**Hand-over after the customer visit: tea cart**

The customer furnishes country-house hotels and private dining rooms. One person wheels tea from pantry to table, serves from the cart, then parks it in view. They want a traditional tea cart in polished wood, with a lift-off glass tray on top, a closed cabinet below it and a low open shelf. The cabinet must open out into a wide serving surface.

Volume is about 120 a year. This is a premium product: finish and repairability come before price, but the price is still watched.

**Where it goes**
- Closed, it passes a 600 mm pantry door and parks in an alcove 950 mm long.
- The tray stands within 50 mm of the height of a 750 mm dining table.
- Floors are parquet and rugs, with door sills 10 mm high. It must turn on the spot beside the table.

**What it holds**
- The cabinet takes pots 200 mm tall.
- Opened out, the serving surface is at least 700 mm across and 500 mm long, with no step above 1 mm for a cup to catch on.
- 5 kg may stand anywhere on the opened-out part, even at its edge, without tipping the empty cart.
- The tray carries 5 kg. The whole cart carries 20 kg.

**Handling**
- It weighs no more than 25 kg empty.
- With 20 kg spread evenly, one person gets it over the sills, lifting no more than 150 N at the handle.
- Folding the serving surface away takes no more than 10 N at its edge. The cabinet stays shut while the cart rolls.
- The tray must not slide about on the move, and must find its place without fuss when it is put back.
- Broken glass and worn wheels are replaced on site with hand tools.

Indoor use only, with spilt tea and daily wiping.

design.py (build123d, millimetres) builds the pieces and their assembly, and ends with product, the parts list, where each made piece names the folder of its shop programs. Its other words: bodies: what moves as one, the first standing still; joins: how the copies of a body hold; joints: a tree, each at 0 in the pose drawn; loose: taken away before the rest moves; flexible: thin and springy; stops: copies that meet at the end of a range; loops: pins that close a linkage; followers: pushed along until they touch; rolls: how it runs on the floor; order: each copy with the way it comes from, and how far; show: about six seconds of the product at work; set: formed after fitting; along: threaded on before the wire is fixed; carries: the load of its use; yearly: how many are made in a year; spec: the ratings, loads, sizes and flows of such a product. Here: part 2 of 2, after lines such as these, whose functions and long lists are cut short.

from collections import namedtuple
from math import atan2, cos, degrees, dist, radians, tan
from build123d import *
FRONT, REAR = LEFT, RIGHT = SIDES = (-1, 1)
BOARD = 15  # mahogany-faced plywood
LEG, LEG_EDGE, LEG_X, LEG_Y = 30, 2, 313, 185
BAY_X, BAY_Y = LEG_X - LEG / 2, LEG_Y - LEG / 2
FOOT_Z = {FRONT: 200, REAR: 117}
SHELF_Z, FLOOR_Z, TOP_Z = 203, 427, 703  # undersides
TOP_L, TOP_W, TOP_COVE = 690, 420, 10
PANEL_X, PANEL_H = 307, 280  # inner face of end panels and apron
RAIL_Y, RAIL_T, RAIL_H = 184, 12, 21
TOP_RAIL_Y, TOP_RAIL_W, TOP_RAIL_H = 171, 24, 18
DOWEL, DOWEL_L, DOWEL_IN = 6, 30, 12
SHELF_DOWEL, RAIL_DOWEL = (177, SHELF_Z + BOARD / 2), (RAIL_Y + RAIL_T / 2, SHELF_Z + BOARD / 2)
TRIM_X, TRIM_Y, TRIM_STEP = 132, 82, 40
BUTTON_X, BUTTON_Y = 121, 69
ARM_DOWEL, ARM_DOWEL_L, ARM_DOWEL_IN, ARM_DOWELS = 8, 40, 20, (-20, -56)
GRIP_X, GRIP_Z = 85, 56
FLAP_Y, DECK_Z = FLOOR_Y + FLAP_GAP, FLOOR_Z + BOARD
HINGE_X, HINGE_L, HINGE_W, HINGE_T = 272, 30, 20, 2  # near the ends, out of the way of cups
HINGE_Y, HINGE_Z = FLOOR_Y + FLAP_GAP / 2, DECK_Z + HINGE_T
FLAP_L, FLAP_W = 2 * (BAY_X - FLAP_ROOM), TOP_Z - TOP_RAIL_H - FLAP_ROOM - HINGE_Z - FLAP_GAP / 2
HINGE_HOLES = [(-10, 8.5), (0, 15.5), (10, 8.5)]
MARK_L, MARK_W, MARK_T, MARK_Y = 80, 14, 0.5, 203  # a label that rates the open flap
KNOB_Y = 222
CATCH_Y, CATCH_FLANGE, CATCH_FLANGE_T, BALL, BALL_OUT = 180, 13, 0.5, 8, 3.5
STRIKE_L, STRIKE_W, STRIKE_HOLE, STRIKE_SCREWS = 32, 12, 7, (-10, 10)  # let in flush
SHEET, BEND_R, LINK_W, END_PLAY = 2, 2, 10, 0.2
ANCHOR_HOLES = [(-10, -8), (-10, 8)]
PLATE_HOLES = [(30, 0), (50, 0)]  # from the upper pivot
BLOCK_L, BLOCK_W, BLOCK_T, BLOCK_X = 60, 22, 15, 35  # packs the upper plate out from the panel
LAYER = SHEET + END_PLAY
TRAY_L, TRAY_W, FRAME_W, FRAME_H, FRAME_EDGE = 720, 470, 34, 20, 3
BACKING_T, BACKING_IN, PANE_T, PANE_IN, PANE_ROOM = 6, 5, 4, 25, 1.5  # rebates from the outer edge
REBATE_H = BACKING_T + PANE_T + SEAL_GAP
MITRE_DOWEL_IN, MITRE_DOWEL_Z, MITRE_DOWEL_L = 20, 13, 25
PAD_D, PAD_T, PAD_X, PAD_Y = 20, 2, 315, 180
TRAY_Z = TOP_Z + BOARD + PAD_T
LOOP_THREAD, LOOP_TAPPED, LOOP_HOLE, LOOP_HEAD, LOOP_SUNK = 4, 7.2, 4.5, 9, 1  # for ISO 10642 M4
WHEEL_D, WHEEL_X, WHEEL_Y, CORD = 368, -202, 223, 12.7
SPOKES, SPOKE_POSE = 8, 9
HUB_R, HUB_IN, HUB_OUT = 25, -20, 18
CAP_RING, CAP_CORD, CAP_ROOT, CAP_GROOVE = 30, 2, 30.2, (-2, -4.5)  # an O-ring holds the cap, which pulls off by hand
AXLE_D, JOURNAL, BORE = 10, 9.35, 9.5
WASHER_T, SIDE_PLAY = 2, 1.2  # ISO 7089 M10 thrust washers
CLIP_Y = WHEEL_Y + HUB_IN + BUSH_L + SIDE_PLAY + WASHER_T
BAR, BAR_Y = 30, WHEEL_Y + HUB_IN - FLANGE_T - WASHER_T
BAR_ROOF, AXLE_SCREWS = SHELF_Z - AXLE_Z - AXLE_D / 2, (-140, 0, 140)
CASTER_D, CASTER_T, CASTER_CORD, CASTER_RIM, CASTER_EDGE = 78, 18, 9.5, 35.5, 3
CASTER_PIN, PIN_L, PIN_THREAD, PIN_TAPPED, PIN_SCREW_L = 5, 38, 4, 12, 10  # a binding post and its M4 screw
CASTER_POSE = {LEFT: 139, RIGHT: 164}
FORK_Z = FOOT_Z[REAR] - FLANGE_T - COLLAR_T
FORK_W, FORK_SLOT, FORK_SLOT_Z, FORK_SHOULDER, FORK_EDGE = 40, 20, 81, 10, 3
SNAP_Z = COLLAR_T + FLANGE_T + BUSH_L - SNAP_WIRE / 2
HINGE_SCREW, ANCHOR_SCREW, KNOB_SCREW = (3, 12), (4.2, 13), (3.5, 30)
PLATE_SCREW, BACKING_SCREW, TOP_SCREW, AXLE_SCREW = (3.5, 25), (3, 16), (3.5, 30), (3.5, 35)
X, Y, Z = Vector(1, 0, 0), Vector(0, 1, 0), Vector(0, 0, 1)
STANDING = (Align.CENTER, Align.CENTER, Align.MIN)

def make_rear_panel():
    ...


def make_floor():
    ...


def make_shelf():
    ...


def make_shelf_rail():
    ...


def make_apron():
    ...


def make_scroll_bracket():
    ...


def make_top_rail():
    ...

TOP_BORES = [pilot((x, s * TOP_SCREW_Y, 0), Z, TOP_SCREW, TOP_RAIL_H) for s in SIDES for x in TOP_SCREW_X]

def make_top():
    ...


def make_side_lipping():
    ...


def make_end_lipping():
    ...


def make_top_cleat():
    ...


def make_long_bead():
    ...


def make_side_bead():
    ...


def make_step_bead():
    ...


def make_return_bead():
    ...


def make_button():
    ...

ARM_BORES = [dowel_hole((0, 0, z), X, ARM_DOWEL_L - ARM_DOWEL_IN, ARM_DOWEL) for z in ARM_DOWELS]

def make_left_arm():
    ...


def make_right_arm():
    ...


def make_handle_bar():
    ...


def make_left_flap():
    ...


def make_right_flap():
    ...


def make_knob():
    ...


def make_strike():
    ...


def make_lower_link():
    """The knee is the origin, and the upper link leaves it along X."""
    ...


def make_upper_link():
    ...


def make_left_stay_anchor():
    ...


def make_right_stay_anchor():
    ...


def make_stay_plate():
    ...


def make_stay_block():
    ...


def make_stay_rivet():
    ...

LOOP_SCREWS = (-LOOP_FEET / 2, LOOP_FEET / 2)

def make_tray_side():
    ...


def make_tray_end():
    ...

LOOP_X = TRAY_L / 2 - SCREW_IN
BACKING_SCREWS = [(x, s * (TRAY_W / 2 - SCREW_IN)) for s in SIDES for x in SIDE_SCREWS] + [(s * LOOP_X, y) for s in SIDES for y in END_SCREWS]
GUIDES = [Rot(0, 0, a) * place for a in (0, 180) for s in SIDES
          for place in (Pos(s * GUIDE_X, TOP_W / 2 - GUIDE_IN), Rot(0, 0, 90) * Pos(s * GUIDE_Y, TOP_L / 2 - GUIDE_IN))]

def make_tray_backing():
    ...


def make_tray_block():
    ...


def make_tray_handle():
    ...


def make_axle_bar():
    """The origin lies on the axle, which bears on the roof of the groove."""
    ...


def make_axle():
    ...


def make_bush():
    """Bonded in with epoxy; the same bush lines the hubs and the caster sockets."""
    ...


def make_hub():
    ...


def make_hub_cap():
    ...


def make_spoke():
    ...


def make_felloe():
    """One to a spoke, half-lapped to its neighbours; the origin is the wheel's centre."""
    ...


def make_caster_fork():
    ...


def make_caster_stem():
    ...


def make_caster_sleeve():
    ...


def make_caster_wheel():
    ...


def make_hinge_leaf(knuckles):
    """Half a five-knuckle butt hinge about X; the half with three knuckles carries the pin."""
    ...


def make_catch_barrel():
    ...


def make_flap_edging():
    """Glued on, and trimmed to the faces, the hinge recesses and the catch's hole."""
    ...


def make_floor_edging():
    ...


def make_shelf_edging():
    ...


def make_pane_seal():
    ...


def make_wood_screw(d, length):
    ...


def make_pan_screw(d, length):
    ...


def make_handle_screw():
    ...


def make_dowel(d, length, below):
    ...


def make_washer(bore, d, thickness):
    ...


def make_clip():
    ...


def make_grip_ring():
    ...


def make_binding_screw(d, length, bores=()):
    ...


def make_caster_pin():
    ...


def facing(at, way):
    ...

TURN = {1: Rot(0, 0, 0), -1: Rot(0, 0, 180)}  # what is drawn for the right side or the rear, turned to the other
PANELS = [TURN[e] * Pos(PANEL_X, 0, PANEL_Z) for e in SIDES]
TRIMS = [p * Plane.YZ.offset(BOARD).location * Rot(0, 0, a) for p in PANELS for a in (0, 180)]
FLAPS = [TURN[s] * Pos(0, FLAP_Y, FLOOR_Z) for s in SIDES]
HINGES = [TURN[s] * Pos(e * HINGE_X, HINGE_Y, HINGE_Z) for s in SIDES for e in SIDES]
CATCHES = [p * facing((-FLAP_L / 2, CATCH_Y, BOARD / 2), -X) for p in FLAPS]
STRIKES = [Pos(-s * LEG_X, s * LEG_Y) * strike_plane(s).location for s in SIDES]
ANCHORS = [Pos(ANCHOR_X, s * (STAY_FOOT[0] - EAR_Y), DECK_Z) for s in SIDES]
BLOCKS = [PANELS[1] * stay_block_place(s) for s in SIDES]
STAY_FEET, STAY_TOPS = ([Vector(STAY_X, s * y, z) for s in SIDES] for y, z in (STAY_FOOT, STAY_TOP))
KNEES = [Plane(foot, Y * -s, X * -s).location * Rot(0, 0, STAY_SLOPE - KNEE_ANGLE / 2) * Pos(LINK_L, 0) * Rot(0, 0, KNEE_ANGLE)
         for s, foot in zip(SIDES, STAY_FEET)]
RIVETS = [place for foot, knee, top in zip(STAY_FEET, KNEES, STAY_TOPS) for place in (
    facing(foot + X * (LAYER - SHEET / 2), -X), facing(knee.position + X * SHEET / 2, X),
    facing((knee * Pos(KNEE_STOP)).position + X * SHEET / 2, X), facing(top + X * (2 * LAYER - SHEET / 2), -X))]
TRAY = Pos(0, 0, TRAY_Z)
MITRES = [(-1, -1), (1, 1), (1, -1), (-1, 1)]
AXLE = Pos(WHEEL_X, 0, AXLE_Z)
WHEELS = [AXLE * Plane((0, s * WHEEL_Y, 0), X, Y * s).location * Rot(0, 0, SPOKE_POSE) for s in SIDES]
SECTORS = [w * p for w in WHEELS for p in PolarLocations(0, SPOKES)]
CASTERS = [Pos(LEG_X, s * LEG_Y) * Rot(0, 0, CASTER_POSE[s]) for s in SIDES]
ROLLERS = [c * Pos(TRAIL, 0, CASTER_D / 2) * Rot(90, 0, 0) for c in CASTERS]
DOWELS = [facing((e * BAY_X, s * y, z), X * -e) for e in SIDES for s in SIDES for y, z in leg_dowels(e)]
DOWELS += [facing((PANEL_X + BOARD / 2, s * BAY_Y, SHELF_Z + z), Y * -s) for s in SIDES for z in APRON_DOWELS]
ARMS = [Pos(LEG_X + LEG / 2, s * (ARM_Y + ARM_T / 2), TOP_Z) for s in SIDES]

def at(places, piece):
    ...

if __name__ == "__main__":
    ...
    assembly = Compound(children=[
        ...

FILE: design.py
        PANELS[1] * make_rear_panel(),  # Rear panel-1
        Pos(0, 0, FLOOR_Z) * make_floor(),  # Floor-1
        *at([TURN[s] * Pos(0, 0, FLOOR_Z) for s in SIDES], make_floor_edging()),  # Floor edging
        Pos(0, 0, SHELF_Z) * make_shelf(),  # Shelf-1
        Pos(0, 0, SHELF_Z) * make_shelf_edging(),  # Shelf edging-1

        *at([TURN[s] * Pos(0, RAIL_Y, SHELF_Z) for s in SIDES], make_shelf_rail()),  # Shelf rail
        Pos(PANEL_X, 0, SHELF_Z) * make_apron(),  # Apron-1
        *at([Pos(BAY_X, s * RAIL_DOWEL[0], SHELF_Z) for s in SIDES], make_scroll_bracket()),  # Scroll bracket
        *at([TURN[s] * Pos(0, TOP_RAIL_Y, TOP_Z) for s in SIDES], make_top_rail()),  # Top rail
        Pos(0, 0, TOP_Z) * make_top(),  # Top-1
        *at([TURN[-s] * Pos(0, -TOP_W / 2, TOP_Z) for s in SIDES], make_side_lipping()),  # Side lipping
        *at([TURN[e] * Pos(TOP_L / 2, 0, TOP_Z) * Rot(0, 0, 90) for e in SIDES], make_end_lipping()),  # End lipping
        *at([TURN[e] * Pos(PANEL_X, 0, TOP_Z) for e in SIDES], make_top_cleat()),  # Top cleat
        *at([facing(Vector(b.at) + Z * (TOP_Z - TOP_RAIL_H), -Z) for b in TOP_BORES], make_wood_screw(*TOP_SCREW)),  # Top screw
        *at(DOWELS, make_dowel(DOWEL, DOWEL_L, DOWEL_IN)),  # Dowel
        *at(TRIMS, Pos(0, -TRIM_Y) * make_long_bead()),  # Long bead
        *at(TRIMS, Pos(TRIM_X, 0) * Rot(0, 0, 90) * make_side_bead()),  # Side bead
        *at([t * p for t in TRIMS for p in (Pos(TRIM_X - TRIM_STEP, TRIM_STEP / 2 - TRIM_Y) * Rot(0, 0, 90),
                                            Pos(TRIM_STEP / 2 - TRIM_X, TRIM_STEP - TRIM_Y))], make_step_bead()),  # Step bead
        *at([t * p for t in TRIMS for p in (Pos(TRIM_STEP - TRIM_X, TRIM_STEP / 2 - TRIM_Y) * Rot(0, 0, -90),
                                            Pos(TRIM_X - TRIM_STEP / 2, TRIM_STEP - TRIM_Y))], make_return_bead()),  # Return bead
        *at([t * Pos(s * BUTTON_X, BUTTON_Y) for t in TRIMS for s in SIDES], make_button()),  # Button
        ARMS[0] * make_left_arm(),  # Left arm-1
        ARMS[1] * make_right_arm(),  # Right arm-1
        facing((LEG_X + LEG / 2 + GRIP_X, 0, TOP_Z + GRIP_Z), Y) * make_handle_bar(),  # Handle bar-1
        *at([a * facing(b.at, X) for a in ARMS for b in ARM_BORES], make_dowel(ARM_DOWEL, ARM_DOWEL_L, ARM_DOWEL_IN)),  # Arm dowel
        FLAPS[0] * make_left_flap(),  # Left flap-1
        FLAPS[1] * make_right_flap(),  # Right flap-1
        *at(FLAPS, make_flap_edging()),  # Flap edging
        *at(HINGES, TURN[-1] * make_hinge_leaf(3)),  # Fixed hinge leaf
        *at(HINGES, make_hinge_leaf(2)),  # Flap hinge leaf
        *at([h * TURN[s] * Pos(u, v, -HINGE_T) for s in SIDES for h in HINGES for u, v in HINGE_HOLES], make_wood_screw(*HINGE_SCREW)),  # Hinge screw
        *at(FLAPS, facing((0, KNOB_Y, 0), -Z) * make_knob()),  # Knob
        *at(FLAPS, Pos(0, KNOB_Y, BOARD) * make_wood_screw(*KNOB_SCREW)),  # Knob screw
        *at(FLAPS, Pos(0, MARK_Y, BOARD) * Box(MARK_L, MARK_W, MARK_T, align=STANDING)),  # Load mark
        *at(CATCHES, make_catch_barrel()),  # Catch barrel
        *at(CATCHES, Pos(0, 0, BALL_OUT - BALL / 2) * Sphere(BALL / 2)),  # Catch ball
        *at(STRIKES, make_strike()),  # Strike
        *at([p * Pos(u, 0) for p in STRIKES for u in STRIKE_SCREWS], make_wood_screw(*HINGE_SCREW)),  # Strike screw
        ANCHORS[0] * make_left_stay_anchor(),  # Left stay anchor-1
        ANCHORS[1] * make_right_stay_anchor(),  # Right stay anchor-1
        *at(BLOCKS, make_stay_block()),  # Stay block
        *at(BLOCKS, Pos(0, 0, BLOCK_T) * make_stay_plate()),  # Stay plate
        *at(KNEES, make_lower_link()),  # Lower link
        *at([Pos(LAYER, 0) * k for k in KNEES], make_upper_link()),  # Upper link
        *at(RIVETS, make_stay_rivet()),  # Stay rivet

        *at([a * Pos(*h, SHEET) for a in ANCHORS for h in ANCHOR_HOLES], make_pan_screw(*ANCHOR_SCREW)),  # Anchor screw
        *at([b * Pos(*h, BLOCK_T + SHEET) for b in BLOCKS for h in PLATE_HOLES], make_pan_screw(*PLATE_SCREW)),  # Plate screw
        *at([TRAY * TURN[-s] * Pos(0, -TRAY_W / 2) for s in SIDES], make_tray_side()),  # Tray side
        *at([TRAY * TURN[e] * Pos(TRAY_L / 2, 0) * Rot(0, 0, 90) for e in SIDES], make_tray_end()),  # Tray end
        *at([TRAY * facing((e * (TRAY_L / 2 - MITRE_DOWEL_IN), s * (TRAY_W / 2 - MITRE_DOWEL_IN), MITRE_DOWEL_Z), (e, -s, 0))
             for e, s in MITRES], make_dowel(DOWEL, MITRE_DOWEL_L, MITRE_DOWEL_L / 2)),  # Mitre dowel
        TRAY * Pos(0, 0, BACKING_T) * Box(TRAY_L - 2 * (PANE_IN + PANE_ROOM), TRAY_W - 2 * (PANE_IN + PANE_ROOM), PANE_T, align=STANDING),  # Pane-1
        TRAY * Pos(0, 0, REBATE_H) * make_pane_seal(),  # Pane seal-1

        TRAY * make_tray_backing(),  # Tray backing-1
        *at([TRAY * p for p in GUIDES], make_tray_block()),  # Tray block
        *at([TRAY * facing(p, -Z) for p in BACKING_SCREWS], make_wood_screw(*BACKING_SCREW)),  # Backing screw
        *at([TRAY * TURN[e] * Pos(LOOP_X, 0, FRAME_H) for e in SIDES], make_tray_handle()),  # Tray handle
        *at([TRAY * facing((e * LOOP_X, y, LOOP_SUNK), -Z) for e in SIDES for y in LOOP_SCREWS], make_handle_screw()),  # Handle screw
        *at([TRAY * p * Pos(0, 0, -PAD_T / 2) for p in GridLocations(2 * PAD_X, 2 * PAD_Y, 2, 2)], Cylinder(PAD_D / 2, PAD_T)),  # Felt pad
        AXLE * make_axle_bar(),  # Axle bar-1
        AXLE * Rot(90, 0, 0) * make_axle(),  # Axle-1
        *at([AXLE * facing((0, y, -AXLE_D / 2), -Z) for y in AXLE_SCREWS], make_wood_screw(*AXLE_SCREW)),  # Axle screw
        *at(WHEELS, make_hub()),  # Hub
        *at(WHEELS, Pos(0, 0, HUB_OUT) * make_hub_cap()),  # Hub cap
        *at(WHEELS, Pos(0, 0, HUB_OUT + sum(CAP_GROOVE) / 2) * Torus((CAP_RING + CAP_CORD) / 2, CAP_CORD / 2)),  # Cap ring
        *at(SECTORS, Rot(0, 90, 0) * make_spoke()),  # Spoke
        *at(SECTORS, make_felloe()),  # Felloe
        *at(WHEELS, Torus((WHEEL_D - CORD) / 2, CORD / 2)),  # Tyre
        *at([w * Pos(0, 0, HUB_IN) for w in WHEELS] + [c * Pos(0, 0, FOOT_Z[REAR]) for c in CASTERS], make_bush()),  # Bush
        *at([w * Pos(0, 0, y - WHEEL_Y) for y in (BAR_Y, CLIP_Y - WASHER_T) for w in WHEELS], make_washer(10.5, 20, WASHER_T)),  # Washer
        *at([AXLE * Plane((0, s * CLIP_Y, 0), X, Y * s).location for s in SIDES], make_clip()),  # Clip
        *at(CASTERS, make_caster_fork()),  # Caster fork
        *at(CASTERS, Pos(0, 0, FORK_Z) * make_caster_stem()),  # Caster stem
        *at(CASTERS, Pos(0, 0, FORK_Z + SNAP_Z) * make_grip_ring()),  # Grip ring
        *at(ROLLERS, make_caster_sleeve()),  # Caster sleeve
        *at(ROLLERS, make_caster_wheel()),  # Caster wheel
        *at(ROLLERS, Torus((CASTER_D - CASTER_CORD) / 2, CASTER_CORD / 2)),  # Caster tyre
        *at(ROLLERS, Pos(0, 0, FORK_W / 2) * make_caster_pin()),  # Caster pin
        *at(ROLLERS, facing((0, 0, -FORK_W / 2), -Z) * make_binding_screw(PIN_THREAD, PIN_SCREW_L)),  # Caster screw
    ])


def lot(name, count, k=1, after=0):
    """The names of the k-th lot of so many copies."""
    return [f"{name}-{after + (k - 1) * count + i + 1}" for i in range(count)]


def glued(copies, *others):
    return [[copy, other, "glue"] for copy in copies for other in others]


def put(copies, way, travel=60):
    return {"put": [copies] if isinstance(copies, str) else copies, "from": tuple(way), "travel": travel}


def group(name, first, *steps):
    return {"group": name, "steps": [{"put": [first]}, *steps]}


bodies, joins, joints, stops, loops, followers, ends, trim, running_gear, flaps = {"frame": ["Floor-1"]}, *([] for _ in range(9))

for k, e, end in ((1, FRONT, "front"), (2, REAR, "rear")):
    board, legs = f"{end.title()} panel-1", (f"Left {end} leg-1", f"Right {end} leg-1")
    joins += glued([board], *legs, "Floor-1", f"Top cleat-{k}") + glued([board, f"Top cleat-{k}", f"End lipping-{k}"], "Top-1")
    apron = [put(lot("Dowel", 2, 1, 20), Y), put("Apron-1", Y), put(lot("Dowel", 2, 2, 20), Y)] if e == REAR else []
    ends += [group(f"{end} end", legs[0], put(board, Y), *apron, put(legs[1], Y), put(f"Top cleat-{k}", X * -e))]
    for name, count in (("Long bead", 2), ("Side bead", 2), ("Step bead", 4), ("Return bead", 4), ("Button", 4)):
        joins += glued(lot(name, count, k), board)
        trim += [put(lot(name, count, k), X * e)]

for k, s, side in ((1, LEFT, "left"), (2, RIGHT, "right")):
    front_leg, rear_leg, side_arm, leaf, anchor = (f"{side.title()} {name}-1" for name in ("front leg", "rear leg", "arm", "flap", "stay anchor"))
    for post, dowels in ((front_leg, lot("Dowel", 4, k)), (rear_leg, lot("Dowel", 6, k, 8))):
        for dowel, other in zip(dowels, [f"Top rail-{k}"] * 2 + ["Shelf-1", f"Shelf rail-{k}"] + [f"Scroll bracket-{k}"] * 2):
            joins += glued([dowel], post, other)
    joins += glued([f"Top rail-{k}", f"Shelf rail-{k}"], front_leg, rear_leg) + glued([f"Shelf rail-{k}"], "Shelf-1", f"Scroll bracket-{k}")
    joins += glued(lot("Dowel", 2, k, 20), rear_leg, "Apron-1") + glued(lot("Arm dowel", 2, k), rear_leg, side_arm)
    joins += glued([f"Scroll bracket-{k}", "Apron-1", side_arm], rear_leg) + glued(["Handle bar-1"], side_arm)
    joins += glued([f"Top rail-{k}", f"Side lipping-{k}"], "Top-1") + glued([f"Floor edging-{k}"], "Floor-1")

    # Flap, catch and stay
    lower, upper, plate, block, ball = (f"{name}-{k}" for name in ("Lower link", "Upper link", "Stay plate", "Stay block", "Catch ball"))
    rivets = lot("Stay rivet", 4, k)
    bodies[f"{side} flap"] = [leaf, f"Flap edging-{k}", f"Knob-{k}", f"Load mark-{k}", f"Knob screw-{k}", f"Catch barrel-{k}", anchor, rivets[0],
                              *lot("Flap hinge leaf", 2, k), *lot("Hinge screw", 6, k, 12), *lot("Anchor screw", 2, k)]
    bodies |= {f"{side} lower link": [lower, *rivets[1:3]], f"{side} upper link": [upper], f"{side} ball": [ball]}
    joins += [[rivet, sheet, "stake"] for rivet, sheet in zip(rivets, (anchor, lower, lower, plate))]
    joins += [[f"Catch barrel-{k}", leaf, "press"], *glued([f"Flap edging-{k}", f"Load mark-{k}"], leaf), [block, "Rear panel-1", "glue"]]
    joints += [
        {"name": f"{side} flap", "type": "hinge", "on": "frame", "moves": f"{side} flap", "at": (0, s * HINGE_Y, HINGE_Z), "axis": X * s,
         "range": [0, 90], "holds_by": [ball, f"Strike-{k}"]},
        {"name": f"{side} stay foot", "type": "hinge", "on": f"{side} flap", "moves": f"{side} lower link", "at": STAY_FEET[k - 1], "axis": X * s,
         "range": [-22, 24]},
        {"name": f"{side} stay knee", "type": "hinge", "on": f"{side} lower link", "moves": f"{side} upper link", "at": KNEES[k - 1].position,
         "axis": X * -s, "range": [0, 160]},
        {"name": f"{side} catch", "type": "slide", "on": f"{side} flap", "moves": f"{side} ball", "at": CATCHES[k - 1].position, "axis": X * s,
         "range": [0, BALL_OUT - CATCH_FLANGE_T]}]
    loops += [{"between": [f"{side} upper link", "frame"], "at": STAY_TOPS[k - 1], "axis": X}]
    stops += [{"joint": f"{side} {joint}", "at": 0, "between": [upper, rivets[2]]} for joint in ("flap", "stay knee")]
    stops += [{"joint": f"{side} flap", "at": 90, "between": [leaf, f"Top rail-{k}"]}]
    followers += [{"joint": f"{side} catch", "between": [ball, f"Strike-{k}"], "toward": -1}]
    flaps += [
        group(f"{side} flap", leaf, put(f"Flap edging-{k}", Z), put([f"Catch barrel-{k}", ball], X * -s), put(f"Load mark-{k}", Z),
              put(f"Knob screw-{k}", Z), put(f"Knob-{k}", -Z),
              put(lot("Fixed hinge leaf", 2, k) + lot("Flap hinge leaf", 2, k), Z), put(lot("Hinge screw", 6, k, 12), Z)),
        group(f"{side} stay", anchor, put(lower, -X), put(rivets[0], -X), put(rivets[2], X), put(upper, KNEES[k - 1].y_axis.direction),
              put(rivets[1], X), put(plate, X), put(rivets[3], -X)),
        put(f"Strike-{k}", X * s), put(lot("Strike screw", 2, k), X * s), put(f"@{side} flap", Z), put(lot("Hinge screw", 6, k), Z),
        put(block, -X), put(f"@{side} stay", Z - X), put(lot("Anchor screw", 2, k), Z), put(lot("Plate screw", 2, k), -X)]

    # Large wheel
    hub, spokes, felloes = f"Hub-{k}", lot("Spoke", SPOKES, k), lot("Felloe", SPOKES, k)
    ways = [place.x_axis.direction for place in SECTORS[(k - 1) * SPOKES:k * SPOKES]]
    bodies[f"{side} wheel"] = [hub, f"Hub cap-{k}", f"Cap ring-{k}", f"Bush-{k}", f"Tyre-{k}", *spokes, *felloes]
    joins += [[f"Cap ring-{k}", seat, "press"] for seat in (hub, f"Hub cap-{k}")] + glued([f"Bush-{k}", *spokes], hub)
    for i, felloe in enumerate(felloes):
        joins += glued([felloe], spokes[i], felloes[i - 1], f"Tyre-{k}")
    joints += [{"name": f"{side} wheel", "type": "hinge", "on": "frame", "moves": f"{side} wheel", "at": WHEELS[k - 1].position, "axis": Y}]
    running_gear += [
        group(f"{side} wheel", hub, put(f"Bush-{k}", Y * -s), *map(put, spokes + felloes, ways * 2), put(f"Tyre-{k}", Y * s)),
        group(f"{side} cap", f"Hub cap-{k}", put(f"Cap ring-{k}", Y * -s)),
        put(f"Washer-{k}", Y * s), put(f"@{side} wheel", Y * s), put(f"Washer-{k + 2}", Y * s), put(f"Clip-{k}", -X), put(f"@{side} cap", Y * s)]

    # Caster
    fork, stem, pin, screw, sleeve = (f"Caster {name}-{k}" for name in ("fork", "stem", "pin", "screw", "sleeve"))
    across = ROLLERS[k - 1].z_axis.direction
    bodies |= {f"{side} fork": [fork, stem, pin, screw, sleeve, f"Grip ring-{k}"], f"{side} roller": [f"Caster wheel-{k}", f"Caster tyre-{k}"]}
    joins += glued([stem], fork) + glued([f"Bush-{k + 2}"], rear_leg) + glued([f"Caster tyre-{k}"], f"Caster wheel-{k}")
    joints += [{"name": f"{side} swivel", "type": "hinge", "on": "frame", "moves": f"{side} fork", "at": (LEG_X, s * LEG_Y, FOOT_Z[REAR]), "axis": Z},
               {"name": f"{side} roller", "type": "hinge", "on": f"{side} fork", "moves": f"{side} roller", "at": ROLLERS[k - 1].position, "axis": across}]
    running_gear += [
        group(f"{side} roller", f"Caster wheel-{k}", put(f"Caster tyre-{k}", across), put(sleeve, across)),
        group(f"{side} caster", fork, put(stem, Z), put(f"@{side} roller", -Z, 90), put(pin, across), put(screw, -across), put(f"Grip ring-{k}", Z)),
        put(f"Bush-{k + 2}", -Z), put(f"@{side} caster", -Z)]

FRAME = [*lot("Tray side", 2), *lot("Tray end", 2)]
UNDER_TRAY = [*lot("Tray block", len(GUIDES)), *lot("Felt pad", 4)]
bodies["tray"] = [*FRAME, *lot("Mitre dowel", 4), "Pane-1", "Pane seal-1", "Tray backing-1", *lot("Backing screw", len(BACKING_SCREWS)),
                  *lot("Tray handle", 2), *lot("Handle screw", 4), *UNDER_TRAY]
for dowel, (e, s) in zip(lot("Mitre dowel", 4), MITRES):
    joins += glued([dowel, FRAME[s > 0]], FRAME[2 + (e > 0)]) + glued([dowel], FRAME[s > 0])


def made(material, finish, *names):
    return {name: {"folder": name.lower().replace(" ", "_"), "material": material, "finish": finish} for name in names}


COUNTERSUNK, ROUND_HEAD = "WOOD %gx%g", "TAPPING %gx%g"  # the round heads are wood screws too
HINGE = {"bought": "brass butt hinge 30 x 40 x 2, round corners", "material": "brass C260", "finish": "brass", "grams": 12}
CATCH = {"bought": "ribbed drive-in ball catch 9.5 x 12, spring 15 N", "material": "brass C360", "finish": "brass", "grams": 4}
PLATED = {"material": "cold-heading steel C10C", "finish": "brass"}
M4 = {"d": PIN_THREAD, "pitch": 0.7}
product = {
    "name": "Tea trolley",
    "yearly": 120,
    "pieces": {
        **made("mahogany", "mahogany", "Left front leg", "Right front leg", "Left rear leg", "Right rear leg", "Shelf rail", "Apron",
               "Scroll bracket", "Top rail", "Long bead", "Side bead", "Step bead", "Return bead", "Button", "Left arm", "Right arm", "Handle bar",
               "Knob", "Stay block", "Tray side", "Tray end", "Axle bar", "Hub", "Hub cap", "Spoke", "Felloe", "Caster fork", "Caster wheel",
               "Side lipping", "End lipping", "Top cleat", "Tray block"),
        **made("plywood", "mahogany", "Front panel", "Rear panel", "Floor", "Shelf", "Top", "Left flap", "Right flap"),
        **made("plywood", "grey paint", "Tray backing"),
        **made("brass C260", "brass", "Left stay anchor", "Right stay anchor", "Stay plate", "Lower link", "Upper link", "Strike"),
        **made("brass C360", "brass", "Bush", "Caster sleeve"),
        **made("free-cutting steel 11SMnPb30", "zinc steel", "Axle", "Caster stem"),
        "Stay rivet": {"folder": "stay_rivet", "material": "brass C260", "finish": "brass", "set": True},
        "Tray handle": {"folder": "tray_handle", "material": "brass CC754S", "finish": "brass"},
        "Pane": {"bought": "grey toughened glass 667 x 417 x 4, edges ground", "material": "glass", "finish": "grey glass", "grams": 2780},
        "Pane seal": {"bought": "double-sided closed-cell foam glazing tape 6 x 3", "material": "foam", "finish": "black rubber", "grams": 5},
        "Tyre": {"bought": "rubber tyre cord 12.7, cut short and joined to a ring", "material": "rubber", "finish": "black rubber", "grams": 165},
        "Caster tyre": {"bought": "rubber tyre cord 9.5, cut a tenth short and joined to a ring", "material": "rubber", "finish": "black rubber", "grams": 17},
        "Cap ring": {"bought": f"ORING {CAP_RING}x{CAP_CORD}", "finish": "black rubber"},
        "Felt pad": {"bought": "self-adhesive felt pad 20 x 2", "material": "felt", "finish": "brown felt", "grams": 0.2},
        **{f"{board} edging": {"bought": f"mahogany edge banding 1 thick, {metres} m off the roll", "material": "mahogany", "finish": "mahogany",
                               "grams": 8 * metres} for board, metres in (("Flap", 1.7), ("Floor", 0.6), ("Shelf", 0.4))},
        "Dowel": {"bought": "beech dowel 6 x 30", "material": "beech", "finish": "beech", "grams": 0.6},
        "Mitre dowel": {"bought": "beech dowel 6 x 25", "material": "beech", "finish": "beech", "grams": 0.5},
        "Arm dowel": {"bought": "beech dowel 8 x 40", "material": "beech", "finish": "beech", "grams": 1.4},
        "Fixed hinge leaf": HINGE, "Flap hinge leaf": HINGE,
        "Catch barrel": CATCH, "Catch ball": CATCH | {"material": "stainless steel 420", "finish": "chrome", "grams": 2},
        "Hinge screw": {"bought": COUNTERSUNK % HINGE_SCREW, "finish": "blackened steel"},
        "Strike screw": {"bought": COUNTERSUNK % HINGE_SCREW, "finish": "brass"},
        "Backing screw": {"bought": COUNTERSUNK % BACKING_SCREW},
        "Top screw": {"bought": COUNTERSUNK % TOP_SCREW},
        "Axle screw": {"bought": COUNTERSUNK % AXLE_SCREW},
        "Anchor screw": {"bought": ROUND_HEAD % ANCHOR_SCREW, "finish": "brass"},
        "Plate screw": {"bought": ROUND_HEAD % PLATE_SCREW, "finish": "brass"},
        "Knob screw": {"bought": COUNTERSUNK % KNOB_SCREW, "finish": "blackened steel"},
        "Load mark": {"bought": "self-adhesive brass label 80 x 14 x 0.5, etched MAX 5 KG - DO NOT LEAN", "material": "brass C260",
                      "finish": "brass", "grams": 5},
        "Handle screw": {"bought": "ISO10642 M4x25"},  # set with thread locker
        "Washer": {"bought": "ISO7089 M10"},
        "Clip": {"bought": "DIN6799 7"},
        "Grip ring": {"bought": "wire snap ring 0.8 for 3/8 inch caster stems", "material": "spring steel", "finish": "blackened steel",
                      "grams": 0.1, "flexible": True},
        "Caster pin": {"bought": "binding post 5 x 38, tapped M4", **PLATED, "grams": 6,
                       "threads": [M4 | {"male": False, "from": (0, 0, -PIN_L), "to": (0, 0, PIN_TAPPED - PIN_L)}]},
        "Caster screw": {"bought": "binding post screw M4 x 10 with locking patch", **PLATED, "grams": 2,
                         "threads": [M4 | {"male": True, "from": (0, 0, 0), "to": (0, 0, -PIN_SCREW_L)}]},
    },
    "bodies": bodies,
    "joins": joins + glued(["Apron-1", "Axle bar-1", "Shelf edging-1"], "Shelf-1") + glued(UNDER_TRAY, "Tray backing-1")
    + glued([*FRAME, "Pane-1"], "Pane seal-1"),
    "joints": joints + [{"name": "tray", "type": "slide", "on": "frame", "moves": "tray", "at": (0, 0, TRAY_Z), "axis": Z, "range": [0, 150], "loose": True}],
    "stops": stops,
    "loops": loops,
    "followers": followers,
    "rolls": {"along": X, "wheels": [["left wheel", "Tyre-1"], ["right wheel", "Tyre-2"], ["left roller", "Caster tyre-1"], ["right roller", "Caster tyre-2"]]},
    "order": [
        *ends,
        group("floor", "Floor-1", put("Floor edging-1", -Y), put("Floor edging-2", Y)),
        group("top", "Top-1", *map(put, lot("Side lipping", 2) + lot("End lipping", 2), (-Y, Y, -X, X))),
        group("shelf", "Shelf-1", put("Shelf edging-1", -X), put("Shelf rail-1", -Y), put("Shelf rail-2", Y), put(lot("Scroll bracket", 2), -Z)),
        group("handle", "Handle bar-1", put("Left arm-1", -Y), put("Right arm-1", Y), put(lot("Arm dowel", 4), -X)),
        group("tray corner", "Tray side-2", put("Mitre dowel-2", X - Y), put("Tray end-2", X - Y)),
        group("tray", "Tray side-1", put("Mitre dowel-1", Y - X), put("Tray end-1", Y - X), put(lot("Mitre dowel", 2, 2), X + Y),
              put("@tray corner", X + Y), put("Pane seal-1", -Z), put("Pane-1", -Z), put("Tray backing-1", -Z),
              put(lot("Backing screw", len(BACKING_SCREWS)), -Z), put(lot("Tray handle", 2), Z), put(lot("Handle screw", 4), -Z), put(UNDER_TRAY, -Z)),
        {"put": ["@rear end"]}, put(lot("Dowel", 12, 1, 8), -X), put("@shelf", -X), put("@floor", -X), put(lot("Top rail", 2), -X),
        put(lot("Dowel", 8), -X), put("@front end", -X), put("@top", Z), put(lot("Top screw", len(TOP_BORES)), -Z),
        *trim, put("@handle", X),
        put("Axle bar-1", -Z), put("Axle-1", -Z), put(lot("Axle screw", len(AXLE_SCREWS)), -Z),
        *running_gear, *flaps, put("@tray", Z),
    ],
    "show": [
        {"move": {"left flap": 90, "right flap": 90}, "seconds": 1.5},
        {"move": {"left swivel": 180 - CASTER_POSE[LEFT], "right swivel": 180 - CASTER_POSE[RIGHT]}, "seconds": 0.4},
        {"move": {"roll": 300}, "seconds": 1.6},
        {"move": {"left flap": 0, "right flap": 0}, "seconds": 1.5},
        {"move": {"tray": 120}, "seconds": 0.8},
        {"move": {"tray": 0}, "seconds": 0.7},
    ],
    "carries": [{"on": [copy], "newtons": 50} for copy in ("Left flap-1", "Pane-1", "Floor-1", "Shelf-1")],
    "spec": {"size": [None, None, 780], "grams": 22000, "loads": [
        {"on": "Left flap-1", "newtons": 50, "way": -Z, "at": (BOARD - FLAP_L / 2, BOARD - FLAP_Y - FLAP_W, DECK_Z)},  # furthest from the stay
        {"on": "Handle bar-1", "newtons": 150, "way": Z},  # lifted over a sill
        {"on": "Handle bar-1", "newtons": 100, "way": -X}]},  # pushed against it
}
